**Wire-free robotic lawn mower: product brief**

**Who and why**
- Owners of small gardens who want a mown lawn without laying a boundary wire.
- We sell online and ship by parcel. Faults should be cured by posting a part, not by returning the mower.

**Volume and cost**
- 30,000 a year.
- Works cost below €300 with battery, without dock, for a shelf price near €900.

**Performance**
- Mows 700 m² within a 10-hour day, recharging itself.
- Cuts at least 180 mm wide; the cutting height is adjustable from 25 to 50 mm.
- Climbs slopes of 25%.
- Runs 2.5 h per charge at an average of 36 W, on an 18 V battery.
- Notices obstacles before touching them, and reacts if it does touch.

**Size and shipping**
- No larger than 680 x 420 x 280 mm, and no heavier than 10 kg, ready to run.
- Battery below 100 Wh, so that carriers take the parcel under the simpler lithium rules.
- Works after a 0.6 m drop in its carton.
- A lid that is forced open must not end in a return.

**Must fit**
- Our dock: two sprung contacts, 112 mm apart and 155 mm above the ground, meet the nose. They supply 21 V at 2 A.

**Environment and safety**
- Sun, wet grass and clippings, 0 to 40 °C; hosed clean (IPX5).
- EN 50636-2-107 for robotic mowers. The blades stop within 2 s when the mower is lifted or tipped, or when a bystander hits the stop.

**Service by the owner**
- Blades, battery and drive wheels are changed at home with ordinary hand tools.

## Design

## What the brief asks in numbers

- **Slope.** I plan for 9.0 kg, or 88 N. On 25% the weight pulls back with 21 N, and rolling in grass takes about 9 N (a tenth of the weight). The wheels must push 30 N.
- **Bumps.** Each wheel and its support must take three times its resting load.
- **Area.** A 200 mm cut at 0.45 m/s covers 324 m²/h. With 30% lost to overlap and turning, 700 m² takes 3.1 h of mowing, so one recharge is needed.

## Design decisions

**1. Two large driven wheels in front, two casters behind.** The driven wheels steer by their difference in speed. Four-wheel drive would grip better, but two more gearmotors add 1 kg (500 g each) and two of the dearest bought units. Casters in front would put wheels of only 35 mm radius first against every root. The front wheels have a radius of 102 mm and two staggered rows of 24 cleats.

**2. The battery sits ahead of the axle.** Ten 18650 cells of 2.6 Ah, five in series and two in parallel, give 18 V, 5.2 Ah and 93.6 Wh; 93.6 Wh / 36 W = 2.6 h. Cells of 2.5 Ah would give just 2.5 h, with nothing to spare. Six in series would make 112 Wh, beyond the shipping limit, and need more than the dock's 21 V. By estimate two thirds of the weight rests on the drive wheels.

**3. Wheel torque comes from an 18 V, 25 W brushless motor with a 64:1 planetary gearbox.**
- Needed: 30 N x 0.102 m / 2 = 1.5 N m per wheel. Available: 3 N m rated, 6 N m peak, at 42 rpm.
- The wheel has its own 12 mm stainless shaft in two 6001 bearings, so bumps don't reach the gearbox. Three times 30 N, acting 27 mm outside the outer bearing, bends the shaft with 2.4 N m, or 14 MPa. That bearing carries about 240 N.
- Two flats, 9 mm apart, drive the wheel.

**4. A light disc with three swinging blades.** A rigid bar would pass a stone's blow to motor and deck; a pivoted blade folds back. The blade tips run on a 200 mm circle at 2,500 rpm. A 60 W motor drives the disc directly with 0.2 N m rated, so there is no belt to wear.

**5. The deck floats on links, and its height is set by hand.** Motorised height would add a motor, a gear and a sensor, which the cost aim doesn't allow. Vertical slides could jam when the deck is struck at one edge. Two links, 80 mm long and 38 mm above each other, keep it level. A finger on the deck rests on a helical cam, which moves it 40 mm in 288°, with a click every 5 mm. Lifting 10 N takes 10 N x 50 mm / 2π = 0.08 N m before friction. The deck can always ride up off the cam, by 4 mm at the highest cut and by more at lower ones.

**6. One sealed box inside an open body.** Sealing the outer shell would mean sealing lid, knob and stop key. Instead, tub and cover enclose the boards, the computer and the radio, and a 4.2 mm sponge cord between them is pressed to 2.9 mm. The well under the lid may get wet and drains. The keypad sits in a console that rises through its floor from the sealed cover.

**7. Satellite positioning with a stereo camera.** Satellites alone don't show a toy on the lawn; a camera alone loses its place on plain grass. The antenna lies under the unpainted top panel. Two cameras, 46 mm apart, share a 2 mm aluminium bar that keeps them parallel. The computer's 5 W leave through a die-cast sink in the tub's floor.

**8. Bumper, lift and stop.**
- The bumper slides 9 mm, which leaves just over 2 mm to the tyres. Its two springs push with 12 N at rest and 40 N at the end.
- Each caster drops 5 mm when lifted, taking a magnet away from a Hall sensor. A tilt sensor covers tipping.
- The stop key is a flap hinged near its front edge, so a blow to one side can't jam it. Only the narrow strip ahead of the hinge doesn't respond. Before release the key must be changed so that it stops the blades wherever a hand strikes it. Still to be worked out is how the front edge can give way too and reach a switch, without a blow to one side jamming the key. Stop key and tilt sensor clear a latch that shorts the motor windings without the computer's help.

**9. Each caster hangs on one bent 8 mm stainless rod.** A fork needs two arms and catches grass on both sides. Three times 15 N, at most 34 mm off the rod, gives about 30 MPa; rods and wheel shafts yield at about 200 MPa.

**10. Posted parts instead of returns.**
- Forced past its stop, the lid unclips from its stubs and clips on again.
- The battery plugs in as it enters its bay, behind four screws.
- Each blade has one slotted screw; each drive wheel has one screw under a snap-in cap.

## How the pieces are made

At 30,000 a year moulds and press tools pay for themselves.

- **Visible upper parts:** injection-moulded ASA, which stands sunlight. Shell, pod hood and rear trim are painted.
- **Bumper, skirt, chin and guard:** PP, which bends under a knock, in the carton too.
- **Tub, cover, hatches and motor cup:** PC-ABS. Battery case: its V0 grade.
- **Axle housings, links, bracket and caster cartridges:** PA6-GF30, for stiffness at bearings and pins.
- **Wheels, casters and disc:** PP-GF30, with TPE tyres moulded over the drive wheels.
- **Sheet parts:** stamped; the blades are then hardened and ground. Foam gaskets are die-cut.
- **Shafts and disc hub:** turned. Caster rods: bent. Link pins, blade screws and rain electrodes: cold-headed.
- **Others:** the height cam is moulded in acetal, the key mat is pressed from silicone, the windows are die-cut from PC, and the springs are coiled from stainless wire. The circuit boards are FR4 with surface-mounted parts.
- **Bought:** motors, gearboxes, bearings, seals, cells, cameras, computer, radio, antenna and standard screws.

Sloping parting lines follow the shell's edges. Slides are kept for cross holes, hinge eyes and a few undercuts.

## Cables

Most leads run inside the tub. Keypad, rain sensor and dock contacts are mounted on the cover, so the camera's M12 plug is the only connection to the body. The cutter's lead leaves through slit grommets and has a loop for 44 mm of deck travel.

## Assembly and service

1. Fit heat sink, computer, battery socket, drive units and boards into the tub.
2. Hang the link carrier, then fit cam and cutter; plug the cutter in while the tub is open.
3. Plug in the wired cover and close it on its cord.
4. Build pod, lid and stop key into the top panel, and the panel into the shell. Connect the camera and screw the shell on from below.
5. Fit knob, grip, skirt, disc, casters and bumper.
6. Fit radio, battery and hatches, and last the drive wheels.

Battery, radio, blades and wheels come off without lifting shell or cover. The two hatches are part of the seal, so their gaskets must seat again each time.

## Check against the brief

- **Size:** met, about 608 x 380 x 250 mm of the 680 x 420 x 280 mm allowed.
- **Mass:** met as planned, 9.0 kg of 10 kg; to be weighed.
- **Cut:** met, 200 mm wide and 20 to 60 mm high, where 180 mm and 25 to 50 mm are asked.
- **700 m² in 10 h:** met by calculation: 3.1 h of mowing and about 3 h of charging.
- **2.5 h per charge:** met by calculation when new: 10 x 3.6 V x 2.6 Ah = 93.6 Wh, or 2.6 h at 36 W. In the charging path a MOSFET blocks reverse current, since a diode would keep the battery some 0.3 V below its full 21 V. Once the cells have lost 4% of their capacity with age, I expect a shortfall that grows. The run time on grass, new and aged, is to be tested. Cells of 2.8 Ah would pass 100 Wh, so the buyer must say whether 2.5 h is meant for an aged battery too; if so, the mower must draw less.
- **25% slope:** torque met, with twice what is needed. Grip to be tested: 30 N on about 59 N of wheel load needs a friction of 0.5, and more as weight shifts to the casters uphill. If wet grass gives less, the tyres need deeper cleats or more weight on them.
- **Battery:** met, 93.6 Wh (limit 100 Wh) and 18 V.
- **Dock:** met; contacts 112 mm apart, exposed at 155 mm.
- **Obstacles:** to be tested. At full speed the mower carries 0.9 J and the bumper springs absorb 0.24 J, so the camera must slow it to 0.23 m/s first or the bumper meets its stops.
- **2 s stop:** missed, since the front strip of the stop key doesn't respond. The rest of the key, lifting and tipping are to be tested. Raising only the nose leaves the casters loaded, and a tilt sensor set for 25% slopes lets the drive wheels rise some 77 mm first; they need a lift sensor too.
- **Sun, wet grass, clippings, IPX5, 0 to 40 °C, carton drop and EN 50636-2-107:** to be tested. Bumper, skirt and hub caps need UV-stabilised PP.
- **Forced lid:** to be tested; its open hinge eyes are meant to let go before anything breaks.
- **Home service:** met, with screwdrivers and hex keys.
- **Cost:** not costed; a priced parts list must show less than €300 before release. Two-wheel drive, hand-set height, direct cutter drive and moulded structure serve it.

One trade-off remains: the blade circle ends 90 mm inside each flank, so a strip along walls stays uncut. Whether that will do is still to be asked of the buyer; if not, the disc must move toward one flank.

Three changes needed before release are not yet in the model: a stop key that responds at its front strip too, a lift sensor for the drive wheels, and UV-stabilised PP for bumper, skirt and hub caps.

design.py (build123d, millimetres) builds the pieces and their assembly, and ends with product, the parts list, where each made piece names the folder of its shop programs. Its other words: bodies: what moves as one, the first standing still; joins: how the copies of a body hold; joints: a tree, each at 0 in the pose drawn; stops: copies that meet at the end of a range; loops: pins that close a linkage; couples: gears, screws, belts and cables; followers: pushed along until they touch; rolls: how it runs on the floor; springs: their two ends; cables: drawn only; order: each copy with the way it comes from, and how far; show: about six seconds of the product at work; along: threaded on before the wire is fixed; yearly: how many are made in a year; spec: the ratings, loads, sizes and flows of such a product; drives: what moves each axis. Part 1 of 4:

FILE: design.py
"""Wire-free robotic lawn mower. X forward, Y left, Z up; the origin is on the ground under the drive axle."""

import math
from bisect import bisect
from functools import cache

from build123d import *


# ---------------------------------------------------------------- sizes
WALL, RIB = 3.0, 1.8
DRAFT, RIB_DRAFT = 1.0, 0.6
SCREW, SCREW_HOLE, BOSS, GRIP = 3.5, 3.9, 8.2, 12.5  # ISO 7049 ST3.5 in a moulded boss
SMALL_SCREW, SMALL_HOLE, SMALL_BOSS, SMALL_GRIP = 2.9, 3.2, 6.8, 9.5  # ISO 7049 ST2.9
BOARD = 1.6
M4_HOLE, M5_HOLE = (4, 3.3, 9, 11), (5, 4.2, 12, 14)  # thread, core, depth of thread, depth drilled
SEAT_LAND = 2.6  # the part of a moulded seat that has no draft
SIDES = (1, -1)  # left, right

# Shell. The roof falls away from its crest; the creases are given on the left side, from nose to tail.
SHELL_WALL = 3.0
CREST_X, CREST_Z, CROWN_R = -185, 244.5, 440
ROOF_FALL = (5.2, 0.3, 0.11)  # drop by the 2nd, 3rd and 4th power of the decimetres from the crest
SHELL_FRONT_Z, SHELL_REAR_Z, SHELL_LIP_Z, ARCH_R = 105, 108, 102, 111.5
DOME_Z = 85  # nose and fenders are ellipses about this height
DOME = [(-45, 185, 185), (0, 189, 190), (45, 185, 185), (90, 173, 166), (120, 162, 149), (140, 152, 142), (160, 139, 137), (175, 128, 134), (188, 117, 131)]  # y, reach, rise
NOSE_LINE = [(0, 122), (45, 122), (88, 122), (119, 121), (135, 114), (152, 105), (170, 102), (182, 102)]  # y, z on the dome
BROW_LINE = [(0, 129), (42, 129), (80, 129), (109, 130), (126, 131), (143, 133), (160, 138), (177, 148)]
RIDGE_LINE = [(0, 139), (40, 139), (72, 140), (98, 141), (111, 146), (121, 153), (130, 162), (138, 172), (146, 185), (154, 200), (160, 214)]
FLANK = [  # band's foot, band's top, waist, shoulder crease
    (None, None, (112, 187.6, 102), (100, 185.3, 162)),
    (None, None, (92, 188.4, 108), (82, 186.4, 185)),
    ((52, 189.2, 100), (53, 189, 108), (54, 188.5, 120), (50, 186.6, 207)),
    ((-4, 189.2, 108), (-2, 188.8, 120), (2, 188.2, 135), (8, 186.6, 218)),
    ((-66, 189, 117), (-62, 188.6, 133), (-54, 187.9, 150), (-38, 186.4, 212)),
    ((-113, 188.4, 119), (-109, 187.4, 137), (-98, 186.4, 160), (-74, 185, 193)),
    ((-140, 185, 119), (-135, 180, 135), (-122, 178.5, 161), (-103, 177, 184)),
    ((-178, 181.5, 119), (-174, 176, 135), (-166, 173.5, 162), (-155, 171.5, 187)),
    ((-235, 177, 120), (-233, 171, 137), (-228, 167.5, 165), (-222, 165, 193)),
    ((-300, 169, 120), (-297, 163, 139), (-293, 158.5, 169), (-288, 155, 198)),
    ((-347, 156, 119), (-342, 150, 140), (-337, 146, 172), (-328, 141, 202)),
    ((-378, 130, 113), (-372, 128, 141), (-366, 125, 173), (-352, 122, 208)),
    ((-394, 96, 133), (-388, 96, 148), (-385, 95, 174), (-366, 92, 216)),
    ((-403, 52, 135), (-398, 52, 149), (-396, 52, 174), (-375, 50, 222)),
    ((-405, 0, 135), (-401, 0, 149), (-399, 0, 174), (-378, 0, 224)),
]
RIDGE_REAR = [(10, 162, 221), (-32, 163, 217), (-68, 161, 207), (-104, 156, 203)]
VALLEY = [(0, 0, 0), (0, 0, 0), (0, 0, 0), (155, 96, 144), (145, 102, 148), (133, 105, 153), (120, 108, 158), (105, 111, 165), (88, 114, 172), (68, 117, 180), (42, 121, 189), (10, 126, 197), (-30, 130, 203), (-68, 133, 209), (-104, 134, 216)]
ROOF_EDGE = [(173, 0), (170, 37), (162, 67), (151, 89), (142, 95), (131, 98), (118, 101), (102, 103), (85, 105), (66, 107), (40, 110), (10, 112), (-30, 114), (-68, 115), (-105, 116), (-155, 117), (-221, 117), (-284, 114), (-321, 109), (-343, 101), (-357, 82), (-365, 46), (-368, 0)]
PANEL_EDGE = [(121, 0), (119, 28), (115, 52), (109, 68), (101, 78), (91, 83), (80, 86), (68, 88), (56, 90), (43, 92), (25, 94), (2, 96), (-32, 98), (-68, 99), (-105, 99), (-155, 99), (-220, 97), (-280, 92), (-316, 87), (-338, 80), (-348, 63), (-354, 35), (-356, 0)]
SHOULDER_R, SCOOP_R, LEDGE = 170, 130, 9
NOSE_END, TAIL_START = 12, 34  # stations at which the sides meet nose and tail

NOSE_GAP_Y, NOSE_GAP_Z, SHELL_LIP_Y, ARCH_Y = 104, 109.5, 58, 178
SHELL_SCREWS = [(98, 140, 168), (-122, 143, 192), (-238, 143, 188)]  # x, y, joint face
PANEL_SCREWS = [(-5, 87, 203), (-190, 89, 223), (-316, 78, 217)]
TRIM_EDGE = [(0, 219, 600), (85, 212, 260), (128, 198, 60), (145, 186, 1), (135, 180, 1), (98, 194, 6), (78, 180, 8)]  # y, z, radius, seen from behind
TRIM_WINDOW = [(0, 216, 600), (85, 208.5, 260), (122, 196.5, 60), (138, 186.5, 0.6), (135, 184.5, 0.6), (96, 197, 6), (76, 184, 8)]
TRIM_GROOVE = [(0, 213.5, 600), (82, 206.5, 200), (118, 195.5, 0.5), (117, 193.8, 0.5), (84, 202.4, 200), (0, 207, 600)]
TRIM_SKIN, GROOVE_DEPTH = 1.5, 6
CONTACT_X, CONTACT_Y, CONTACT_L, CONTACT_W = 152, 56, 38, 11
CONTACT_SCREW_X, CONTACT_FOOT_Z = 117, 160  # the holders stand on the chassis cover
CONTACT_BLADE = [(143, 162), (143.6, 163, 0.6), (163, 162, 2.5), (167, 147.1), (160, 151.5), (160, 128, 2), (151, 128, 2), (151, 157.1)]  # x, z
CONTACT_T, CONTACT_EYE = 3, (155.5, 133, 2.5)
RAIN_X, RAIN_Y, RAIN_FLOOR_Z, RAIN_PITCH = -221, -106, 224, 9
RAIN_NOSE, RAIN_DRAIN, RAIN_TOWER_Z = (17, 7.4), 2, 218  # the holder stands on a tower of the cover, and the recess drains all round it
ELECTRODE = [(0, -9), (1, -9), (1.25, -8.6), (1.25, 0), (2.4, 0), (2.4, 1), (1.25, 1.2), (1.25, 3.6), (0.9, 4), (0, 4)]

# Top panel, lid and stop key
PANEL_RISE, PANEL_RISE_FRONT, PANEL_BEVEL, PANEL_WALL = 3, 3, 7, 2.6
WELL = [(-29, 0, 330), (-35, 63, 18), (-150, 66, 900), (-262, 59, 14), (-267, 0, 330)]
WELL_Z = 216
LID_FRONT_X, LID_REAR_GAP, LID_WALL = -66, 4, 2.4
LID_PIVOT_X, LID_PIVOT_Z, LID_LUG_Y, LID_LUG_T, LID_POST_Y = -246, 236.5, 42, 3.6, 38
LID_EYE, LID_THROAT, LID_NOTCH = 4.2, 3.6, [(-50, 42), (-66, 42, 2), (-87, 24, 4)]
LID_PAD = (-76, 54)
KEY_TAB = [(-29, 0, 330), (-35, 63, 18), (-64.8, 63.7, 1), (-64.8, 39, 2), (-78, 28, 4)]
KEY_TOP_Z, KEY_PIVOT_X, KEY_PIVOT_Z, KEY_POST_Y, KEY_POST_H = 247, -39, 221.5, 24, 13  # the key is a flap, hinged at its front
KEY_STEM, KEY_SEAT_Z, KEY_MAGNET, KEY_PLUNGER_D = (-55, 50), 227, (-68.5, 14), 9.2
KEY_MAGNET_Z = 222.6  # through the console's closed top the stop switches see 11 mT at rest and 53 mT when pressed
WELL_DRAIN = (-252, 51)
CONSOLE, CONSOLE_Z, CONSOLE_TOP, CONSOLE_GAP = (-158, -58, -38, 38, 8), 217, 2.4, 1.5  # rises from the sealed chassis through the well's floor, which drains round it
BUTTON_X, BUTTON_YS, BUTTON_D = -104, (-21, -7, 7, 21), 10  # power, start, home, OK
KEY_MAT, MAT_BEAD = (-11, 11, -30, 30, 4), 0.45
SWITCH_H, SWITCH_GAP = 1.5, 0.2  # TL3342 tactile switch, 0.25 stroke
DISPLAY_X, DISPLAY_L, DISPLAY_W = -136, 16, 40
KEYPAD = (-152, -63, 33)  # rear, front, half width
KEYPAD_Z, KEYPAD_SCREWS = 210.4, [(-120, 16), (-88, 16)]

# Camera pod
POD = [(116, 0, 240), (108.5, 60, 14), (38, 60, 5)]
POD_FOOT = [(100, 0, 240), (92.5, 59, 14), (39, 59, 5)]
POD_TRAY = [(104.9, 0, 240), (97.2, 60.4, 14), (37.7, 60.4, 5)]
POD_HOOD = [(118.5, 0, 242), (110.8, 62.5, 16), (36, 62.5, 4), (30, 55, 3), (9, 52, 8)]
POD_FLOOR_Z, POD_RIM_Z, POD_BRIM_Z, POD_TOP_Z, POD_WALL = 183, 225.7, 227, 236, 2.2
POD_CHEEK = [(62, 170), (64, 205), (81, POD_BRIM_Z), (150, POD_BRIM_Z), (150, 170)]
POD_SCREWS, HOOD_SCREWS, HOOD_SEAT_Z, POD_CABLE, POD_VENT = [(56, 20), (72, 20)], [(48, 44), (82, 50)], 223.2, (52, 0), (70, 0)  # all are reached from below
POD_GASKET, VENT_D, VENT_T = 2, 10, 0.3
BADGE = (23, 60, 45)
LENS_X, LENS_Y, LENS_Z, LENS_D = 94, 23, 209, 15
BEZEL = [(47, POD_RIM_Z - 0.15), (46, 193.5, 7)]
POD_NOTCH = [(47.6, POD_BRIM_Z + 21), BEZEL[1]]
VISOR = [(0, 223.8), (44.6, 223.8, 5), (43.8, 197, 5), (18, 197, 2), (14, 200.5, 2)]
WINDOW_T, FILM_T = 1.5, 1
CAMERA_X, CAMERA_SCREW_Y, CAMERA_BAR, CAMERA_BAR_T, CAMERA_PEG = 81, 38, (-43, 43, -10, 10, 3), 2, (7, 2.5)

# Bumper: an arc about a point behind the axle
BUMPER_X, BUMPER_R, BUMPER_Y, BUMPER_WALL = -82, 277.5, 190, 3.4
BUMPER_LOW_Z, BUMPER_NOTCH_Z, BUMPER_CREASE_Z, BUMPER_TOP_Z = 51, 81, 98.5, 104.4
BUMPER_NOTCH_Y, BUMPER_REAR_X, BUMPER_TRAVEL = (76, 121), 113, 9  # at the end of its travel it is 2 from the tyres
BUMPER_HORN = [(136, 165), (130, 187), (124, 194), (100, 194), (100, 165)]
CHIN_R, CHIN_EAR_Z = 238, 70
CHIN_SCREWS = [(167, 58), (128, 158)]
BUMPER_POSTS, POST_D = [(134, 0), (104, 104)], 10
BUMP_MAGNET, BUMP_SPRING_Y, BUMP_SPRING_X, CHIN_TOWER_Z = (106, 85), 20, (127, 151), 83

# Skirt
SKIRT = [(-110, 0), (-110, 181, 2), (-123, 190, 3), (-345, 188, 95), (-402, 104, 180), (-416, 0, 420)]
SKIRT_LOW_Z, SKIRT_CREASE_Z, SKIRT_TOP_Z, SKIRT_BEVEL = 47, 98.5, 107, 14
POCKET_X, POCKET_Z, POCKET_Y, POCKET_PANEL = -361, 63, (64, 89), (50, 80)  # the fingers have 23 behind the grip
SKIRT_COMB = [(102, 37.5), (122, 39), (140, 41), (157, 43), (171, 43.5), (181, 43.5)]  # y and tip of the ribs round each rear corner
SKIRT_FRONT = [(0, 74), (170, 74, 6), (178, 0)]  # the opening behind the wheels, seen from ahead
GRIP_PLAN, GRIP_LOW_Z, GRIP_TOP_Z = [(-385, 0), (-385, 58, 5), (-396, 58, 6), (-400, 0, 400)], 84, 113

# Chassis
TUB = [(143, 0), (143, 24, 6), (128, 39, 22), (128, 120, 42), (-255, 120, 22), (-273, 138, 10), (-312, 138, 14), (-362, 80, 14), (-362, 0)]
TUB_Y, FLOOR_Z, FLANGE_Z, COVER_Z, FLANGE_W = 120, 100, 141, 144, 16
SEAL_D, SEAL_GROOVE = 4.2, (1.2, -3.4)
COVER_SCREWS = [(153, 0), (138, 84), (70, 130), (-54, 130)]
SKIRT_SCREWS = [(-146, 130), (-220, 130), (-293, 148), (-344.5, 115.5)]
GRIP_SCREW = (-372, 45)
COVER_DOME = [(109.5, 0), (109.5, 88, 14), (-352, 88, 30), (-352, 0)]
COVER_LOW_Z, COVER_HIGH_Z, COVER_STEP_X = 168, 196, 32
DECK_WELL, DECK_WELL_Z = (-236, -34, 58), 172
TROUGH_R, AXLE_BOX = 26, (36, 93, 67)  # half length, inner end, bottom
BATTERY_BAY = (37.5, 111, 61, 79, 131)  # rear, front, half width, mouth, ceiling
RADIO_BAY, RADIO_WINDOW, RADIO_PLUG_XS = (-342, -286, 36, 94, 122), (-332, -296, -8.5, 8.5, 3), (-304, -324)
LAND, END_LAND, GASKET, BAY_RIB, HATCH_RIM = 9, 13, 2, 2, 10
SINK_BAY, SINK_Z = (-210, -80, 68, TUB_Y + 15, 3), 116  # open below and to the side, so that air flows through the fins
SINK_X, SINK_Y, SINK_SCREW, SINK_SEAL = -145, 93, (56, 17), [(-36, 36, -20, 20, 3), (-13.2, 13.2, -11.2, 11.2, 3)]
COMPUTER_Z, COMPUTER_SCREW, SINK_SHEET, SINK_GASKET, GAP_PAD = 124, 28, 3, 2, 0.8
HALL_BOARD, HALL_SCREW, HALL_PEG = (-4, 24, -7, 7), 20, (0, -4.2, 2.2)
MAIN_BOARD, MAIN_BOARD_Z, MAIN_BOARD_SCREWS = (-14, 103, -80, 42), 138.5, [(48, 36), (97, 36), (48, -56), (97, -56)]
MAIN_PLUGS = {"battery": (-7, 31), "cutter": (-7, 0), "left motor": (-7, -33), "right motor": (-7, -62), "charge": (97, 21), "left bump": (97, 7), "right bump": (97, -5), "rain": (97, -16),
              "left lift": (44, -74), "right lift": (55, -74), "keypad": (70.5, -74), "computer": (87, -74), "radio": (97, -43)}
POWER_PLUG_H, SIGNAL_PLUG_H, SOUNDER = 17.6, 8, (78, -58)  # mated Micro-Fit and PH plugs; the tall ones stand under the cover's high part
KEYPAD_PLUG, HALL_PLUG = (-78, 0), (9, 0)
CABLE_D, CAMERA_LEAD_D, WIRE_D = 4.6, 3.6, 2.5
GROMMET_HOLE, PLUG_HOLE = 10, 18  # the larger passes the cutter's plug, 16 across its corners
ANTENNA_X, ANTENNA_SCREW_Y = -305, 31
BOARD_PROPS, BOARD_RIB_YS = [(-12.5, 16, 81), (-12.5, -16, 81), (80, -77, FLOOR_Z + 2)], (30, -8, -52)  # x, y and root of posts under the board, and ribs behind the battery bay
PACK_SOCKET, PACK_SOCKET_SCREW, PACK_TONGUE = (74.25, 52.2, 139.5), 15, (12, 31.5)
DECK_GROMMET, CUP_GROMMET_Y = (-218, 38, DECK_WELL_Z + WALL), 10
WIRE_GROMMETS = [(ANTENNA_X, 0, COVER_HIGH_Z), *((117, side * 30, COVER_Z + WALL) for side in SIDES)]
CAMERA_SOCKET, SOCKET_THREAD = (-70, 103), 16  # M12 panel socket, mounted by M16 x 1.5
CELL_D, CELL_L, CELL_PITCH, CELL_CAP, CELL_RING = 18.4, 65, 19.6, 1.2, 0.3  # 18650 cells, five in series and two in parallel
STRIP, STRIP_W, STRIP_HOLE, STRIP_TAB = 0.3, 28, 4, 7.6  # a tab's middle lies that far from the cells' axes, over a wire way
HOLDER, HOLDER_DEPTH, HOLDER_LIP, HOLDER_Z = (-20.6, 20.6, -49.8, 49.8, 10), 7, 1, 32.65  # takes cells 65.3 long
PACK, PACK_BAND = (47, 114, 71.5), 6.5  # high, wide, long, as welded

# Drive, measured outward from the middle of the axle
AXLE_Z, GEAR_RATIO = 102, 64
MOTOR_D, MOTOR_END, GEAR_START, GEAR_END, GEAR_FLANGE_D, GEAR_SCREW_R = 40, 22, 72, 117, 54, 23.5
COLLAR_END, SPIGOT_D, AXLE_SCREW_R, AXLE_NOSE = 130, 58, 39, 153
WHEEL_BEARINGS, SHAFT_D, SHAFT_FLATS, SHAFT_COLLAR_D, AXLE_SEAL_D = (121, 137), 12, 9, 15, 30  # 6001-2RS, and a 15 x 30 x 7 lip seal to DIN 3760
SEAL_LEAD_IN, END_PLAY = (0.6, 1.6), 0.3  # of each pair of bearings, one outer ring stands this far off its shoulder
SHAFT_START, SHAFT_SHOULDER, SHAFT_END, SHAFT_GROOVE = 106, 155, 175.5, (9, 119.8, 120.95)

# Drive wheel, measured outward from its inner face
WHEEL_Y, WHEEL_W, RIM_R, TYRE_R = 147, 42, 89, 92.5
CLEATS, CLEAT_ROOT, CLEAT_TIP = 24, 7.5, 2.6
SPOKES, SPOKE_ANGLE, DISH_Z, COVER_SCREW_R = 5, 4, 18, 58
POCKET_MOUTH = [(79, -17, 3), (79, 15, 9), (57, 33, 14), (22, 13, 2), (22, -6, 2)]
POCKET_FLOOR = [(72, -12, 2), (72, 12, 2), (55, 10.5, 20), (27, 6, 1.5), (27, -3, 1.5)]
POCKET_DEPTH, HUB_R, HUB_CAP_R, HUB_CAP_Z = 8.5, 25, 15, 41.4
CAP_HOOK_X, CAP_HOOK_W, CAP_HOOK_T, CAP_BARB, CAP_BARB_Z = 6.5, 4.5, 0.9, 0.4, -3.2

# Casters
CASTER_X, CASTER_Y, CASTER_TRAIL, CASTER_R, CASTER_W = -292, 116, 24, 35, 46
ROD_D, ROD_BEND, ROD_TOP_Z = 8, 10, 117
CASTER_ROD = [(0, 0, ROD_TOP_Z), (0, 0, 81), (-12, 32, 66), (-CASTER_TRAIL, 32, CASTER_R), (-CASTER_TRAIL, -11.5, CASTER_R)]  # ends short of the bearing, so that the screw clamps the inner rings and their spacer
CASTER_SPLIT, CASTER_SCREW_R, CASTER_BOSS_Z = -10, 21, 8
CARTRIDGE_Z, CARTRIDGE_D, TOWER_Z, CASTER_DROP, KEEPER_SCREW, LIFT_MAGNET_X = 97, 22, 125, 5, (6, 16), 14.5
KEEPER, KEEPER_T = [(21, -21, 4), (21, 21, 4), (-12, 21, 4), (-12, 8.5, 2), (8.5, 8.5, 8), (8.5, -8.5, 8), (-12, -8.5, 2), (-12, -21, 4)], 1.5

# Deck, drawn at its highest cut
CUT_Z, CUT_RANGE, DECK_FLOAT, CUT_D = 60, 40, 4, 200
DISC_X, DISC_R, DISC_Z, DISC_TOP_Z, BLADE_R, HUB_SCREW_R = -128, 83, 62, 72.5, 75, 13
BLADE_L, BLADE_W, BLADE_T, BLADE_HOLE, BLADE_BEVEL = 35, 18, 0.6, 6.2, 20
BLADE_SLOT, BLADE_RELIEF, BLADE_THREAD = (1.2, -1), 3.1, (2, 7)
INSERT_D, INSERT_L, INSERT_HEAD = 6, 4.5, (8, 2.5)  # its hexagon head lies above the disc, so that it can neither turn nor be pulled through
BLADE_ARC = (40, 62)  # the rib behind each blade: its radius, and how near it comes to the axis
GUARD = [(-40, 0), (-40, 109, 6), (-206, 109, 14), (-236, 66, 14), (-236, 0)]
GUARD_Z, GUARD_LOW_Z, CUTTER_Z = 81, 58, 88
CUTTER_D, CUTTER_L, CUTTER_SCREW_R, HUB_D, HUB_T, HUB_BORE, HUB_SPIGOT = 57, 44, 23, 36, 7, 8.02, (13.8, 2.5)
CUP_R, CUP_TOP_Z, CUP_SCREWS = 33, 141, [(30, 30), (-30, 30)]
LINK_X, LINK_ZS, LINK_L, LINK_RISE, LINK_Y, LINK_T, PIN_D = -54, (108, 146), 80, 14, 43.3, 4, 5
CHEEK_Y, BRACKET_SCREWS, PIN_GROOVE, PIN_PLAY = 39, [(-48, 68), (-66, 68)], (4, -9.75, -9), 0.3
CAM_X, CAM_R, CAM_Z, CAM_TURN, CAM_STEPS, FINGER_Z, FINGER_D = -200, 25, 94, 288, 8, 147, 5
CAM_SHAFT_D, CAM_FLAT, CHIMNEY_Z, KNOB_R, KNOB_H, KNOB_BAND, DETENT_R = 8, 3, 203, 25, 15, 2.4, 23.2
KNOB_PEG, KNOB_STOP_ANGLE = (16, 7), 17.4  # radius and diameter of the peg, and where the ribs meet it
CAM_SHAFT, CAM_FLAT_L, CAM_GROOVE = (CAM_Z + 2.5, WELL_Z + KNOB_H - 5), (16, 13), (6, 0.75)

# Springs: wire, outer diameter, active coils, free and fitted length
BUMPER_SPRING = (0.9, 9, 7, 28, BUMP_SPRING_X[1] - BUMP_SPRING_X[0])
KEY_SPRING = (0.8, 13, 3, 18, KEY_SEAT_Z - WELL_Z)
DETENT_SPRING, DETENT_FLOOR_Z = (0.7, 4.8, 7, 13, 9.65), WELL_Z - 13

LINK_REACH = math.sqrt(LINK_L**2 - LINK_RISE**2)

# ---------------------------------------------------------------- modelling tools
X, Y, Z = Vector(1, 0, 0), Vector(0, 1, 0), Vector(0, 0, 1)
CUT, COMMON = Mode.SUBTRACT, Mode.INTERSECT


def tan(degrees):
    return math.tan(math.radians(degrees))


def polar(radius, degrees):
    return radius * math.cos(math.radians(degrees)), radius * math.sin(math.radians(degrees))


def ring_of(radius, count, start=0):
    return [polar(radius, start + 360 * k / count) for k in range(count)]


def pairs(points):
    """Each point on the left, and its twin on the right."""
    return [(p[0], side * p[1], *p[2:]) for p in points for side in (SIDES if p[1] else (1,))]


def whole(half):
    """A symmetric plan from its left half, listed from front to rear."""
    return [*half, *((p[0], -p[1], *p[2:]) for p in reversed(half) if p[1])]


def rectangle(x0, x1, y0, y1, radius=0):
    return [(x1, y0, radius), (x1, y1, radius), (x0, y1, radius), (x0, y0, radius)]


def inset_corners(corners, inset):
    points = [Vector(*c[:2]) for c in corners]
    hand = math.copysign(1, sum(a.cross(b).Z for a, b in zip(points, points[1:] + points[:1])))
    for k, corner in enumerate(corners):
        before, after = (points[k] - points[k - 1]).normalized(), (points[(k + 1) % len(points)] - points[k]).normalized()
        radius = corner[2] if len(corner) > 2 else 0
        radius = radius and max(radius - inset * hand * math.copysign(1, before.cross(after).Z), 0.4)
        yield points[k] + Z.cross(before + after) * (hand * inset / (1 + before.dot(after))), radius, before, after


def set_in(corners, inset):
    return [(point.X, point.Y, radius) for point, radius, _, _ in inset_corners(corners, inset)]


def outline_edges(corners, z, inset):
    edges, ends = [], []
    for point, radius, before, after in inset_corners(corners, inset):
        point, leg = point + Z * z, radius * tan(before.get_angle(after) / 2)
        ends.append((point - before * leg, point + after * leg, before))
    for k, (start, end, way) in enumerate(ends):
        edges.append(Edge.make_line(ends[k - 1][1], start))
        if (end - start).length > 1e-6:
            edges.append(Edge.make_tangent_arc(start, way, end))
    return edges


def outline(corners, z=0, inset=0):
    """A polygon of (x, y, corner radius) at height z, set in by inset."""
    return Wire(outline_edges(corners, z, inset))


def closed(faces):
    solid = Solid(Shell(faces))
    return solid if solid.volume > 0 else Solid(solid.wrapped.Reversed())


def side_face(a, b):
    """The flat or conical face between one edge of an outline and the same edge at the next level."""
    if a.geom_type == GeomType.LINE:
        return Face(Wire.make_polygon([a @ 0, a @ 1, b @ 1, b @ 0]))
    if Z.cross(a.arc_center - b.arc_center).length > 1e-7:
        return Face.make_surface_from_curves(a, b)
    return Face.revolve(Edge.make_line(a @ 0, b @ 0), math.degrees(a.length / a.radius), Axis(a.arc_center, (a % 0).cross(a % 1)))


def stack(corners, *levels):
    """A solid through one outline at several (height, inset) levels."""
    rows = [outline_edges(corners, z, inset) for z, inset in levels]
    return closed([Face(Wire(rows[0])), *(side_face(a, b) for lower, upper in zip(rows, rows[1:]) for a, b in zip(lower, upper)), Face(Wire(rows[-1]))])


def prism(corners, root, tip, draft=DRAFT, inset=0):
    """An outline raised from root to tip, narrowing by its draft."""
    return stack(corners, (root, inset), (tip, inset + abs(tip - root) * tan(draft)))


def block(x0, x1, y0, y1, z0, z1):
    return Solid.make_box(abs(x1 - x0), abs(y1 - y0), abs(z1 - z0), Plane((min(x0, x1), min(y0, y1), min(z0, z1))))


def turned(*profile):
    """A solid of revolution about Z from (radius, z) corners."""
    return Solid.revolve(Face(Wire.make_polygon([(r, 0, z) for r, z in profile])), 360, Axis.Z)


def post(x, y, root, tip, d, draft=RIB_DRAFT):
    """A round boss or core pin, d across at its root."""
    return Pos(x, y) * turned((0, root), (d / 2, root), (d / 2 - abs(tip - root) * tan(draft), tip), (0, tip))


def rod(x, y, z0, z1, d):
    return post(x, y, z0, z1, d, 0)


def bore(x, y, narrow, wide, d):
    """A cored hole, d across at its narrow end."""
    return post(x, y, narrow, wide, d, -RIB_DRAFT)


def pilot(x, y, mouth, floor, screw):
    """The cored hole of a thread-forming screw, with its lead-in."""
    way, r = math.copysign(1, floor - mouth), 0.4 * screw
    return Pos(x, y) * turned((0, mouth - way), (r + 0.4, mouth - way), (r + 0.4, mouth), (r, mouth + way * 0.6), (r - abs(floor - mouth) * tan(RIB_DRAFT), floor), (0, floor))


def rib(a, b, root, tip, thick=RIB):
    a, b = Vector(*a), Vector(*b)
    side = Z.cross(b - a).normalized() * thick / 2
    return prism([tuple(p)[:2] for p in (a - side, b - side, b + side, a + side)], root, tip, RIB_DRAFT)


def flatted(d, flats, z0, z1):
    """A round of diameter d with two flats."""
    return rod(0, 0, z0, z1, d) & block(-flats / 2, flats / 2, -d, d, z0 - math.copysign(1, z1 - z0), z1 + math.copysign(1, z1 - z0))


def socket(d, flat, floor, mouth):
    """A moulded socket for a shaft with one flat, which fits one way only: straight at its floor, drafted from there on."""
    land, side = floor + math.copysign(SEAT_LAND, mouth - floor), rectangle(-d, flat, -d, d)
    return (rod(0, 0, floor, land, d) & prism(side, floor, land, 0)) + (post(0, 0, land, mouth, d, -DRAFT) & prism(side, land, mouth, -DRAFT))


def hexagon(flats):
    return ring_of(flats / math.sqrt(3), 6, 30)


def bearing_seat(d, floor, mouth):
    """The (radius, z) corners of a moulded seat from its floor to its chamfered mouth."""
    way, r = math.copysign(1, mouth - floor), d / 2 - 0.04
    wide = r + (abs(mouth - floor) - SEAT_LAND) * tan(RIB_DRAFT)
    return [(r, floor), (r, floor + way * SEAT_LAND), (wide, mouth - way * 0.4), (wide + 0.4, mouth)]


def around(solid, count, start=0):
    return [Rot(Z=start + 360 * k / count) * solid for k in range(count)]


def both(*solids):
    """The solids of the left side, and their mirror images."""
    return [twin for solid in solids for twin in (solid, solid.mirror(Plane.XZ))]


def aim(point, way, across=None):
    """The place at point whose Z axis runs along way."""
    way = Vector(way)
    return Plane(point, across or (X if abs(way.X) < 0.9 else Y), way).location


def from_side(solid):
    """Stands a solid that is drawn in (x, z) with its height across the mower."""
    return Rot(X=90) * solid


def from_end(solid):
    """Stands a solid that is drawn in (y, z) with its height along the mower."""
    return Plane.YZ.location * solid


def mirrored(point):
    return Vector(point.X, -point.Y, point.Z)


def slopes(line):
    """The direction of a symmetric line at each station of its left half."""
    full, out = [mirrored(line[1]), *line, mirrored(line[-2])], []
    for a, b, c in zip(full, full[1:], full[2:]):
        p, q = (b - a).length, (c - b).length
        out.append(((b - a) * (q / p) + (c - b) * (p / q)).normalized() * (2 * p * q / (p + q)))
    return out


def faired(line):
    """The line with a further station between each two."""
    line = [Vector(p) for p in line]
    ways = slopes(line)
    return [p for k in range(len(line) - 1) for p in (line[k], (line[k] + line[k + 1]) / 2 + (ways[k] - ways[k + 1]) / 8)] + line[-1:]


def moved_in(line, inset, z=None):
    """A closed line (left half, from front to rear) set in, seen from above."""
    return [p + Z.cross(way).normalized() * inset + Z * (0 if z is None else z - p.Z) for p, way in zip(line, slopes(line))]


def line_edges(line, first=NOSE_END, last=TAIL_START):
    """A closed symmetric line as four splines: front, left, rear and right."""
    points, ways = [*line, *map(mirrored, line[-2:0:-1])], slopes(line)
    ways, n = [*ways, *(-mirrored(w) for w in ways[-2:0:-1])], len(points)
    spans = [range(a, b + 1) for a, b in ((-first, first), (first, last), (last, n - last), (n - last, n - first))]
    return [Edge.make_spline([points[k] for k in s], [ways[k] * (len(s) - 1) for k in (s[0], s[-1])], parameters=[k / (len(s) - 1) for k in range(len(s))], scale=False) for s in spans]


def band_faces(lines):
    return Shell.make_loft([Wire(line_edges(line)) for line in lines], ruled=len(lines) == 2).faces()


def plug(lines):
    """A solid through closed lines, of which the lowest and highest are level."""
    sides = [face for band in zip(lines, lines[1:]) for face in band_faces(band)]
    return closed([*sides, *(Face(Wire(line_edges(line))) for line in (lines[0], lines[-1]))])


def arched(a, b, curvature, share=0.5):
    """A point on the arc from a to b that bows upward."""
    chord = b - a
    up = (Z - chord * (chord.Z / chord.dot(chord))).normalized()
    return a + chord * share + up * (curvature * chord.dot(chord) * share * (1 - share) / 2)


def looked_up(table, key):
    """Reads a table of (key, values...) along a smooth curve."""
    k = min(max(bisect([row[0] for row in table], key) - 1, 0), len(table) - 2)
    a, b, c, d = table[max(k - 1, 0)], table[k], table[k + 1], table[min(k + 2, len(table) - 1)]
    h, t = c[0] - b[0], (key - b[0]) / (c[0] - b[0])
    return [(1 - t) ** 2 * ((1 + 2 * t) * b[i] + t * h * (c[i] - a[i]) / (c[0] - a[0])) + t * t * ((3 - 2 * t) * c[i] + (t - 1) * h * (d[i] - b[i]) / (d[0] - b[0])) for i in range(1, len(b))]


# ---------------------------------------------------------------- shell
def roof(x, y):
    u = (x - CREST_X) / 100
    return CREST_Z - sum(fall * u ** (k + 2) for k, fall in enumerate(ROOF_FALL)) - y * y / (2 * CROWN_R)


def on_roof(point, lift=0):
    return Vector(point.X, point.Y, roof(point.X, point.Y) + lift)


def dome_point(y, z):
    reach, rise = looked_up(DOME, y)
    return Vector(reach * math.sqrt(1 - ((z - DOME_Z) / rise) ** 2), y, z)


def toward_dome(point, share):
    if share <= 0:
        return point
    reach, rise = looked_up(DOME, point.Y)
    spoke = Vector(point.X, 0, point.Z - DOME_Z)
    return point + spoke * (min(share, 1) * (1 / math.hypot(spoke.X / reach, spoke.Z / rise) - 1))


@cache
def shell_bands():
    """The shell's outer faces from rim to ledge, each between two creases, with a middle line if it is curved."""
    waist = [*(dome_point(*p) for p in NOSE_LINE), *(Vector(row[2]) for row in FLANK)]
    shoulder = [*(dome_point(*p) for p in BROW_LINE), *(Vector(row[3]) for row in FLANK)]
    edge = [on_roof(Vector(p)) for p in ROOF_EDGE]
    ridge = [*(dome_point(*p) for p in RIDGE_LINE), *map(Vector, RIDGE_REAR)]
    valley = [Vector(p) if any(p) else (ridge[k] + edge[k]) / 2 for k, p in enumerate(VALLEY)]
    for line, share in ((ridge, 0.4), (valley, 0.7)):
        line += [arched(s, e, 1 / SHOULDER_R, share) for s, e in zip(shoulder[len(line):], edge[len(line):])]
    dropped = lambda line, z: [p + (q - p) * ((p.Z - z) * tan(1.5)) - Z * (p.Z - z) for p, q in zip(line, moved_in(line, -1))]
    foot, top = ([*dropped(waist, z)[:10], *(Vector(row[k]) for row in FLANK[2:])] for k, z in ((0, 92), (1, 96)))
    foot, top, waist, shoulder, ridge, valley = map(faired, (foot, top, waist, shoulder, ridge, valley))
    edge, panel = ([on_roof(p) for p in faired(line)] for line in (ROOF_EDGE, PANEL_EDGE))
    ledge = [on_roof(p) for p in moved_in(panel, LEDGE)]
    stations = range(len(edge))
    rear = [min(max((k - 24) / 6, 0), 1) for k in stations]  # the scoop fades into the shoulder
    scoop = [min(max((k - 5) / 4, 0), 1) * (1 - rear[k]) for k in stations]
    return [
        [dropped(foot, 88), foot], [foot, top], [top, waist],
        [waist, [toward_dome((waist[k] + shoulder[k]) / 2, (18 - k) / 2) for k in stations], shoulder],
        [shoulder, [toward_dome(arched(shoulder[k], ridge[k], rear[k] / SHOULDER_R), (22 - k) / 4) for k in stations], ridge],
        [ridge, [arched(ridge[k], valley[k], rear[k] / SHOULDER_R - scoop[k] / SCOOP_R) for k in stations], valley],
        [valley, [arched(valley[k], edge[k], rear[k] / SHOULDER_R) for k in stations], edge],
        [edge, [on_roof((edge[k] + ledge[k]) / 2) for k in stations], ledge],
    ]


def band_normals(band):
    """Outward normals along each line of a band."""
    a, m, b = band[0], band[1] if len(band) == 3 else [(p + q) / 2 for p, q in zip(*band)], band[-1]
    shares = (0, 0.5, 1) if len(band) == 3 else (0, 1)
    return [[way.cross((b[k] - a[k]) + (a[k] + b[k] - m[k] * 2) * (4 * t - 2)).normalized() for k, way in enumerate(slopes(line))] for line, t in zip(band, shares)]


def bands_inside(bands, depth):
    """The bands set in by depth, mitred at the creases."""
    normals, out = [band_normals(band) for band in bands], []
    for j, band in enumerate(bands):
        others = [normals[j - 1][-1] if j else normals[j][0], *normals[j][1:-1], normals[j + 1][0] if j + 1 < len(bands) else normals[j][-1]]
        out.append([[p - (m + n) * (depth / (1 + m.dot(n))) for p, m, n in zip(*row)] for row in zip(band, normals[j], others)])
    return out


@cache
def shell_skin():
    outer = shell_bands()
    inner = bands_inside(outer, SHELL_WALL)
    inner[-1][-1] = [p - Z * (SHELL_WALL / n.Z) for p, n in zip(outer[-1][-1], band_normals(outer[-1])[-1])]
    rims = [[outer[0][0], inner[0][0]], [outer[-1][-1], inner[-1][-1]]]
    return closed([face for band in (*outer, *inner, *rims) for face in band_faces(band)])


def panel_rise(x):
    return PANEL_RISE + PANEL_RISE_FRONT * max((x + 60) / 180, 0) ** 2


def panel_z(x, y):
    return roof(x, y) + panel_rise(x)


@cache
def under(height, lift=0.0):
    """All that lies under the roof, or under the top panel's face."""
    sections = []
    for x in range(-380, 141, 20):
        left, right = Vector(x, 115, height(x, 115) + lift), Vector(x, -115, height(x, 115) + lift)
        crown = Edge.make_bezier(left, (x, 0, 2 * (height(x, 0) + lift) - left.Z), right)
        sections.append(Wire([crown, *Wire.make_polygon([right, (x, -115, 120), (x, 115, 120), left], close=False).edges()]))
    return Solid.make_loft(sections)


def in_wall(x, y, share=0.5):
    """The plane that touches the shell at (x, y), at that share of its wall's depth."""
    (low, _), (high, normal) = sorted(shell_skin().find_intersection_points(Axis((x, y, 0), Z)), key=lambda hit: hit[0].Z)[-2:]
    return Plane(high + (low - high) * share, z_dir=normal)


def roof_plane(x, y, lift=0.0, height=roof):
    """The plane that touches the roof at (x, y)."""
    return Plane((x, y, height(x, y) + lift), z_dir=(height(x - 0.5, y) - height(x + 0.5, y), height(x, y - 0.5) - height(x, y + 0.5), 1))


def below(solid, plane):
    return solid.split(plane, Keep.BOTTOM)


def above(solid, plane):
    return solid.split(plane, Keep.TOP)


def hanging_boss(x, y, foot, plane, d=BOSS, screw=SCREW):
    """A screw boss that hangs from a sloping wall, cored up to it."""
    top = plane.origin.Z + d
    return below(post(x, y, foot, top, d - 0.6, -RIB_DRAFT), plane) - below(pilot(x, y, foot, top, screw), plane.offset(-1.8))


def symmetric(half):
    """An outline seen from ahead or behind, from its left half."""
    return [*half, *((-p[0], *p[1:]) for p in reversed(half) if p[0])]


def from_behind(half, inset=0.0, at=-370):
    """A drafted prism along the mower that widens toward the rear."""
    return from_end(stack(symmetric(half), (-440, inset - (440 + at) * tan(RIB_DRAFT)), (-310, inset - (310 + at) * tan(RIB_DRAFT))))


@cache
def behind_tail(depth, band=3):
    """All that lies further in than depth behind the shell's tail."""
    lines = [[p - n * depth for p, n in zip(*row)] for row in zip(shell_bands()[band], band_normals(shell_bands()[band]))]
    return Solid.extrude(min(band_faces(lines), key=lambda face: face.center().X), X * 150)


def under_shell(lift=0.0):
    """The room under the shell's rim and in its wheel arches."""
    front = [(0, NOSE_GAP_Z + lift), (NOSE_GAP_Y, NOSE_GAP_Z + lift), (NOSE_GAP_Y + 6, SHELL_FRONT_Z + lift), (300, SHELL_FRONT_Z + lift), (300, 0)]
    rear = [(0, SHELL_LIP_Z + lift), (SHELL_LIP_Y, SHELL_LIP_Z + lift), (SHELL_LIP_Y + 8, SHELL_REAR_Z + lift), (300, SHELL_REAR_Z + lift), (300, 0)]
    arches = both(Pos(0, 0, AXLE_Z) * from_side(rod(0, 0, -ARCH_Y, -300, 2 * (ARCH_R + lift))))
    return from_end(prism(symmetric(front), 0, 300, 0)).fuse(from_end(prism(symmetric(rear), -500, 0, 0)), *arches)


def slot(x, y, length, width):
    return rectangle(x - length / 2, x + length / 2, y - width / 2, y + width / 2, width / 2 - 0.3)


def rain_nose(x=0, y=0):
    return slot(x, y, *RAIN_NOSE)


def make_shell():
    with BuildPart() as shell:
        add(shell_skin())
        add(under_shell(), mode=CUT)
        add(both(*(hanging_boss(x, y, z, in_wall(x, y)) for x, y, z in SHELL_SCREWS)))
        # Cups that take the top panel's bosses, and the rain sensor's recess
        add([below(post(x, y, z - WALL, z + 30, 14.4, -DRAFT), roof_plane(x, y, -0.7)) for x, y, z in pairs(PANEL_SCREWS)])
        add(below(stack(rain_nose(RAIN_X, RAIN_Y), (RAIN_FLOOR_Z - 2, -RAIN_DRAIN - 2), (RAIN_FLOOR_Z + 12, -RAIN_DRAIN - 5.4)), roof_plane(RAIN_X, RAIN_Y, -1.4)))
        cuts = [post(x, y, z, z + 30, 10, -DRAFT) + rod(x, y, z - 4, z, SCREW_HOLE) for x, y, z in pairs(PANEL_SCREWS)]
        cuts += [stack(rain_nose(RAIN_X, RAIN_Y), (RAIN_FLOOR_Z - 3, -RAIN_DRAIN - 0.2), (RAIN_FLOOR_Z + 1, -RAIN_DRAIN), (RAIN_FLOOR_Z + 12, -RAIN_DRAIN - 3.2))]
        cuts += [prism(slot(CONTACT_X, y, CONTACT_L, CONTACT_W), 135, 176, RIB_DRAFT, -0.7) for y in (CONTACT_Y, -CONTACT_Y)]
        add(cuts, mode=CUT)
        # The rib that keeps a single drop from bridging the electrodes
        add(below(prism(rectangle(RAIN_X - 1.4, RAIN_X + 1.4, RAIN_Y - 1.5, RAIN_Y + 8.2, 1.2), RAIN_FLOOR_Z + 1, RAIN_FLOOR_Z + 12, 2), roof_plane(RAIN_X, RAIN_Y, -1)))
        # Rebate and window for the rear trim
        add(from_behind(TRIM_EDGE) - behind_tail(TRIM_SKIN + 0.1), mode=CUT)
        add(from_behind(TRIM_WINDOW), mode=CUT)
    return shell.part


def make_rear_trim():
    with BuildPart() as trim:
        add((from_behind(TRIM_EDGE, 0.25) & behind_tail(0)) - behind_tail(TRIM_SKIN))
        add((from_behind(TRIM_GROOVE, -1.5) & behind_tail(0.7)) - Pos(GROOVE_DEPTH, 0, 0) * behind_tail(TRIM_SKIN))
        add(from_behind(TRIM_GROOVE) - Pos(GROOVE_DEPTH, 0, 0) * behind_tail(0), mode=CUT)
    return trim.part


def contact_face():
    return roof_plane(CONTACT_X, 0, 0.2 - CONTACT_Y**2 / (2 * CROWN_R))

def contact_strap(*shares):
    """The holder's cranked strap seen from the side: its upper face is share 0, its lower face 1."""
    face = contact_face()
    under_face = lambda x, depth: (x, face.origin.Z - (face.z_dir.X * (x - CONTACT_X) + depth) / face.z_dir.Z)
    lines = [[(CONTACT_SCREW_X - 5, CONTACT_FOOT_Z - WALL * t), (127.6 + 2 * t, CONTACT_FOOT_Z - WALL * t), under_face(130.6 + 1.5 * t, 4.4 + 2 * t), under_face(CONTACT_X + 9, 4.4 + 2 * t)] for t in shares]
    return [p for k, line in enumerate(lines) for p in line[:: 1 - 2 * k]]


def make_contact_holder():
    """Carries one charging blade; the nose of the shell comes down over it."""
    face, pad = contact_face(), slot(CONTACT_X, 0, CONTACT_L, CONTACT_W)
    with BuildPart() as holder:
        add(from_side(Solid.make_loft([outline(contact_strap(*shares), y) for shares, y in (((0.5, 0.7), -7), ((0, 1), -6.6), ((0, 1), 6.6), ((0.5, 0.7), 7))], ruled=True)))
        add(above(below(prism(pad, 135, 172, RIB_DRAFT, -0.2), face), face.offset(-6.4)))
        add([below(prism(rectangle(x0, x1, -3.6, 3.6, 2), 135, 172, DRAFT), face.offset(-2.4)) for x0, x1 in ((135, 149.2), (161.8, 169))], mode=CUT)
        add(rod(CONTACT_SCREW_X, 0, 140, 170, SCREW_HOLE), mode=CUT)
        add(prism(rectangle(CONTACT_BLADE[7][0], CONTACT_BLADE[4][0], -CONTACT_T / 2, CONTACT_T / 2), 140, 170, -RIB_DRAFT), mode=CUT)
    return holder.part


def make_charging_blade():
    with BuildPart() as blade:
        add(prism(CONTACT_BLADE, 0, CONTACT_T, 0))
        with Locations(CONTACT_EYE[:2]):
            Hole(CONTACT_EYE[2] / 2)
    return blade.part


def make_rain_holder():
    """Caps its tower; its nose stands in the shell's recess."""
    seat = RAIN_TOWER_Z - RAIN_FLOOR_Z
    with BuildPart() as holder:
        add(prism(rain_nose(), seat + 2, seat, DRAFT, -3.3))
        add([prism(rain_nose(), seat + 2, 0.5), prism(rain_nose(), seat, seat - 2)])
        add(prism(rain_nose(), seat - 3, -1.5, DRAFT, 1.4), mode=CUT)
        add([rod(side * RAIN_PITCH / 2, 0, -3, 2, 2.6) for side in SIDES], mode=CUT)
    return holder.part


def make_rain_electrode():
    with BuildPart() as electrode:
        add(turned(*ELECTRODE))
    return electrode.part


# ---------------------------------------------------------------- top panel, lid, stop key, keypad
def panel_line(inset, lift):
    return [on_roof(p, lift(p.X)) for p in moved_in(faired(PANEL_EDGE), inset)]


def pod_form(depth=0.0):
    """The pod's body, which leans out toward its brim."""
    return Solid.make_loft([outline(whole(POD_FOOT), POD_FLOOR_Z + depth, depth - 0.1 * depth), outline(whole(POD), POD_RIM_Z + 0.01 * depth, depth)], ruled=True)


def hinge_posts():
    """The lid's two, then the stop key's."""
    return pairs([(LID_PIVOT_X, LID_POST_Y), (KEY_PIVOT_X, KEY_POST_Y)])


def make_top_panel():
    edge, floor = faired(PANEL_EDGE), WELL_Z - WALL
    bevel = [panel_line(0, lambda x: 1.2), panel_line(2 * PANEL_BEVEL, lambda x: 2 * panel_rise(x) - 1.2)]
    with BuildPart() as panel:
        add(plug([moved_in(edge, -1.5, 150), *bevel, moved_in(edge, 2 * PANEL_BEVEL + 1, 270)]))
        add(under(panel_z), mode=COMMON)
        add(under(roof, 0.1), mode=CUT)
        add(plug([moved_in(edge, 5.5, 150), moved_in(edge, 7, 270)]) & under(panel_z, -PANEL_WALL), mode=CUT)
        add([hanging_boss(x, y, z, roof_plane(x, y, -1, panel_z)) for x, y, z in pairs(PANEL_SCREWS)])
        # The well under the lid, and the tray in which the pod stands
        add([stack(whole(WELL), (floor, -1.9), (260, -2.7)) & under(panel_z, -1.2), stack(whole(POD_TRAY), (POD_FLOOR_Z - PANEL_WALL, -1.7), (240, -2.3)) & under(panel_z, -1.2)])
        add([stack(whole(WELL), (WELL_Z, 0.5), (260, -0.3)), stack(whole(POD_TRAY), (POD_FLOOR_Z, 0.5), (240, -0.1))], mode=CUT)
        bosses = [post(CAM_X - DETENT_R, 0, floor, WELL_Z - 15, 9.4), post(CAM_X, 0, floor, floor - 3, 16), post(CAM_X - KNOB_PEG[0], 0, WELL_Z, WELL_Z + 5, KNOB_PEG[1])]
        bosses += [rib((x + side * 4.15, y - 2.6), (x + side * 4.15, y + 2.6), WELL_Z, WELL_Z + 2.5) for x, y in hinge_posts() for side in SIDES]  # keep the posts from turning
        bosses += [below(rib((x, y - 3), (x, y + 3), WELL_Z, 245, 3), roof_plane(x, y, -LID_WALL, panel_z)) for x, y in pairs([LID_PAD])]
        add(bosses)
        holes = [rod(x, y, 210, 220, SMALL_HOLE) for x, y in hinge_posts()] + [rod(x + 0.7, y, 210, 220, 10) for x, y in pairs([KEY_STEM])]
        holes += [bore(CAM_X, 0, floor - 3, 220, 12.5), post(CAM_X - DETENT_R, 0, WELL_Z + 1, DETENT_FLOOR_Z, 5.5), post(CAM_X - KNOB_PEG[0], 0, floor - 1, WELL_Z + 2.6, 2.8), rod(CAM_X - DETENT_R, 0, 198, 206, 2.2)]
        holes += [prism(rectangle(*CONSOLE), floor - 1, WELL_Z + 1, 0, -CONSOLE_GAP), *(prism(slot(x, y, 10, 5), floor - 1, WELL_Z + 1, 0) for x, y in pairs([WELL_DRAIN]))]
        # The tray's slot passes the camera's plug, and drains it
        holes += [rod(x, y, POD_FLOOR_Z - 4, POD_FLOOR_Z + 1, SCREW_HOLE) for x, y in pairs(POD_SCREWS)] + [prism(slot(POD_VENT[0], 0, 54, PLUG_HOLE), POD_FLOOR_Z - 4, POD_FLOOR_Z + 1, 0)]
        holes += [Pos(CAM_X, 0) * Rot(Z=step * CAM_TURN / CAM_STEPS) * block(KNOB_R + 2, KNOB_R + 6, -0.6, 0.6, WELL_Z - 0.4, 220) for step in range(CAM_STEPS + 1)]  # a tick for each 5 mm
        add(holes, mode=CUT)
    return panel.part


def display_pane():
    return rectangle(DISPLAY_X - DISPLAY_L / 2 - 2, DISPLAY_X + DISPLAY_L / 2 + 2, -DISPLAY_W / 2 - 2, DISPLAY_W / 2 + 2, 4)


def make_display_window():
    with BuildPart() as window:
        add(prism(display_pane(), 0, FILM_T, 0, 0.15))
    return window.part


def make_key_mat():
    """Four hollow silicone buttons on one web. Its frame stands on the board, and presses a bead against the console; z = 0 is the console's ceiling."""
    plan, board = rectangle(*KEY_MAT), KEYPAD_Z + BOARD - CONSOLE_Z + CONSOLE_TOP
    with BuildPart() as mat:
        add(prism(plan, board, 0, 0))
        add(prism(plan, board, -1, 0, 2), mode=CUT)
        add(stack(plan, (0, 0.4), (MAT_BEAD, 0.7)) - stack(plan, (0, 1.6), (MAT_BEAD, 1.3)))
        add([post(0, y, 0, CONSOLE_TOP + 2, BUTTON_D) for y in BUTTON_YS])
        add([post(0, y, -2, CONSOLE_TOP + 0.4, BUTTON_D - 2.4) for y in BUTTON_YS], mode=CUT)
        add([post(0, y, CONSOLE_TOP + 0.5, board + SWITCH_H + SWITCH_GAP, 3.6) for y in BUTTON_YS])
    return mat.part


def make_lid():
    """Its eyes are open below: forced past its stop, it unclips from the stubs and can be clipped on again."""
    throat = [(LID_THROAT / 2, 0), (LID_THROAT / 2, -1.5), (2.9, -4.2)]
    plan = [(LID_FRONT_X, 0), (LID_FRONT_X, 63.2, 1.5), (-150, 65.2, 900), (WELL[3][0] + LID_REAR_GAP, 57.8, 14), (WELL[4][0] + LID_REAR_GAP + 1, 0, 330)]
    lug = [(LID_PIVOT_X - 4.4, 246), (LID_PIVOT_X - 4, LID_PIVOT_Z - 4, 3.8), (LID_PIVOT_X + 4, LID_PIVOT_Z - 4, 3.8), (LID_PIVOT_X + 18, 246)]
    with BuildPart() as lid:
        add((prism(whole(plan), 225, 255, 0) & under(panel_z)) - under(panel_z, -LID_WALL))
        add(prism(whole(LID_NOTCH), 225, 255, 0), mode=CUT)
        add(both(from_side(prism(lug, -30, -60, 0)) & prism(rectangle(-280, -200, LID_LUG_Y, LID_LUG_Y + LID_LUG_T), 246, 225, RIB_DRAFT, -0.1) & under(panel_z, -1.2)))
        add([Pos(LID_PIVOT_X, 0, LID_PIVOT_Z) * from_side(cut) for cut in (rod(0, 0, -50, 50, LID_EYE), prism(symmetric(throat), -50, 50, 0))], mode=CUT)
    return lid.part


def stub_post(axis, top):
    """Stands on the well's floor; its stub runs along Y."""
    with BuildPart() as hinge:
        add(stack(rectangle(-3.4, 3.4, -3.6, 3.6, 1), (0, 0.25), (axis, 0), (top - 1.2, 0.1), (top, 1.2)))
        add(Pos(0, 0, axis) * from_side(turned((0, -3), (2, -3), (2, -7.4), (1.6, -7.8), (0, -7.8))))
        add(pilot(0, 0, 0, max(axis - 2, 11), SMALL_SCREW), mode=CUT)
    return hinge.part


def make_hinge_post():
    return stub_post(LID_PIVOT_Z - WELL_Z, LID_PIVOT_Z - WELL_Z + 2.6)


def make_key_post():
    return stub_post(KEY_PIVOT_Z - WELL_Z, KEY_POST_H)


def key_hump(depth=0.0):
    foot, top = rectangle(-76.8, -31, -39, 39, 9), rectangle(-75.5, -52, -25, 25, 5)
    hump = Solid.make_loft([outline(foot, 232 - depth, depth * 1.3), outline(top, KEY_TOP_Z + 1, depth * 1.3)], ruled=True)
    return below(hump, Plane((-74, 0, KEY_TOP_Z - depth), z_dir=(0.25, 0, 1)))


def key_eye(side):
    return aim((KEY_PIVOT_X, 0, KEY_PIVOT_Z), Y * side) * rod(0, 0, KEY_POST_Y + 3, 100, LID_EYE)


def key_press():
    """The angle at which the key's plungers meet the console."""
    reach, rise = KEY_PIVOT_X - KEY_MAGNET[0] + KEY_PLUNGER_D / 2, KEY_MAGNET_Z - KEY_PIVOT_Z
    return math.degrees(math.atan2(rise, reach) + math.asin((KEY_PIVOT_Z - CONSOLE_Z) / math.hypot(reach, rise)))


def make_stop_key():
    """A flap, so that it cannot jam wherever it is struck; its two stems hang loose in the floor, and only end its rise."""
    plan, skirt, floor = whole(KEY_TAB), under(panel_z, -6), WELL_Z - WALL
    lug = [(KEY_PIVOT_X - 5, 246), (KEY_PIVOT_X - 4, KEY_PIVOT_Z - 3.9, 3.8), (KEY_PIVOT_X + 4, KEY_PIVOT_Z - 3.9, 3.8), (KEY_PIVOT_X + 4.4, 246)]
    with BuildPart() as key:
        add((stack(plan, (220, 0.7), (255, 1.3)) & under(panel_z, 1)) + (key_hump() & stack(plan, (220, 1), (255, 1.6))))
        add([stack(plan, (219, 2.7), (255, 3.3)) & under(panel_z, -1.2), key_hump(2.2) & stack(plan, (220, 3), (255, 3.6)), skirt], mode=CUT)
        cheek = from_side(prism(lug, -20, -40, 0)) & prism(rectangle(-60, -20, KEY_POST_Y + 4, KEY_POST_Y + 4 + LID_LUG_T), 246, 216, RIB_DRAFT, -0.1)
        add(both(cheek & under(panel_z), cheek & key_hump(1.1)))
        for x, y in pairs([KEY_STEM]):  # a cross of ribs seats and centres the spring
            cross = [rib((x - dx * r, y - dy * r), (x + dx * r, y + dy * r), 240, tip, thick) for dx, dy in ((1, 0), (0, 1)) for r, tip, thick in ((7.6, KEY_SEAT_Z, 2.2), (5.7, KEY_SEAT_Z - 2, 1.8))]
            add([below(solid, roof_plane(x, y, -0.2, panel_z)) for solid in (post(x, y, 240, floor, 8), *cross)])
        add([below(post(x, y, KEY_MAGNET_Z, 248, KEY_PLUNGER_D, -DRAFT), Plane((-74, 0, KEY_TOP_Z - 1.2), z_dir=(0.25, 0, 1))) for x, y in pairs([KEY_MAGNET])])
        add([*(pilot(x, y, floor, 232, SCREW) for x, y in pairs([KEY_STEM])), *map(key_eye, SIDES)], mode=CUT)
        add([bore(x, y, KEY_MAGNET_Z + 3, WELL_Z, 6.1) + post(x, y, KEY_MAGNET_Z + 3, 243, 5.2, DRAFT) for x, y in pairs([KEY_MAGNET])], mode=CUT)
    return key.part


# ---------------------------------------------------------------- camera pod
def from_ahead(half, x0, x1, inset=0.0):
    """A drafted prism along the mower that widens toward the front."""
    return from_end(stack(symmetric(half), (x0, inset + (105 - x0) * tan(DRAFT)), (x1, inset + (105 - x1) * tan(DRAFT))))


def make_pod_body():
    floor = POD_FLOOR_Z + POD_WALL
    with BuildPart() as pod:
        add(pod_form())
        add(pod_form(POD_WALL), mode=CUT)
        add([post(x, y, floor, POD_RIM_Z, 10.4) for x, y in pairs(HOOD_SCREWS)] + [post(x, y, floor, POD_FLOOR_Z + GRIP + 1, BOSS) for x, y in pairs(POD_SCREWS)] + [post(*POD_CABLE, floor, POD_FLOOR_Z + WALL, 16)])
        holes = [post(x, y, POD_FLOOR_Z - 1, HOOD_SEAT_Z, 7.2) + rod(x, y, HOOD_SEAT_Z, POD_BRIM_Z, SMALL_HOLE) for x, y in pairs(HOOD_SCREWS)]
        holes += [pilot(x, y, POD_FLOOR_Z, POD_FLOOR_Z + GRIP - 1, SCREW) for x, y in pairs(POD_SCREWS)] + [rod(*POD_CABLE, 180, 190, GROMMET_HOLE), rod(*POD_VENT, 180, 190, 3)]
        add([*holes, from_ahead(POD_NOTCH, 88, 125)], mode=CUT)
    return pod.part


def pod_gasket_holes():
    return [(x, y, 5.2) for x, y in pairs(HOOD_SCREWS)]


def make_pod_gasket():
    """One sheet over the pod's rim and its four screw columns."""
    with BuildPart() as gasket:
        add(prism(whole(POD), 0, POD_GASKET, 0))
        add([rod(x, y, 0, POD_GASKET, d) for x, y, d in pod_gasket_holes()], mode=CUT)
    return gasket.part


def make_camera_bezel():
    back = LENS_X - 2
    with BuildPart() as bezel:
        add(from_ahead(BEZEL, back, 125, 0.1) & pod_form())
        add([from_ahead(VISOR, LENS_X, 126), from_end(prism(rectangle(-15, 15, 195.6, 198.2, 1.2), back - 1, 100.5))], mode=CUT)
        add([from_end(post(side * CAMERA_SCREW_Y, LENS_Z, back, CAMERA_X, SMALL_BOSS)) for side in SIDES])
        add([from_end(pilot(side * CAMERA_SCREW_Y, LENS_Z, CAMERA_X, back, SMALL_SCREW)) for side in SIDES], mode=CUT)
        add([from_end(rod(side * LENS_Y, LENS_Z, back - 1, 100, LENS_D + 0.3) + post(side * LENS_Y, LENS_Z, back - 1, back + 0.8, LENS_D + 3.6, 45)) for side in SIDES], mode=CUT)
    return bezel.part


def make_camera_window():
    with BuildPart() as window:
        add(prism(symmetric(VISOR), 0, WINDOW_T, 0, 0.3))
    return window.part


def camera_bar_holes():
    return [*((side * CAMERA_SCREW_Y, 0, SMALL_HOLE) for side in SIDES), *((side * LENS_Y + way * CAMERA_PEG[0], 0, CAMERA_PEG[1] + 0.05) for side in SIDES for way in SIDES)]


def make_camera_bar():
    """Keeps the two cameras parallel, each by two pegs, and spreads their heat."""
    with BuildPart() as bar:
        add(prism(rectangle(*CAMERA_BAR), 0, CAMERA_BAR_T, 0))
        add([rod(x, y, 0, CAMERA_BAR_T, d) for x, y, d in camera_bar_holes()], mode=CUT)
    return bar.part


def hood_form(depth=0.0):
    return stack(whole(POD_HOOD), (185 - depth, depth - 0.75), (POD_BRIM_Z + 2 - depth * 0.4, depth), (POD_TOP_Z - depth, 8 + depth * 0.4))


def under_hood(lift=0.0):
    return from_side(prism(POD_CHEEK, -110, 110, 0, -lift)) + under(panel_z, 0.15 + lift)


def badge_plan():
    return rectangle(*BADGE[:2], -BADGE[2], BADGE[2], 9)
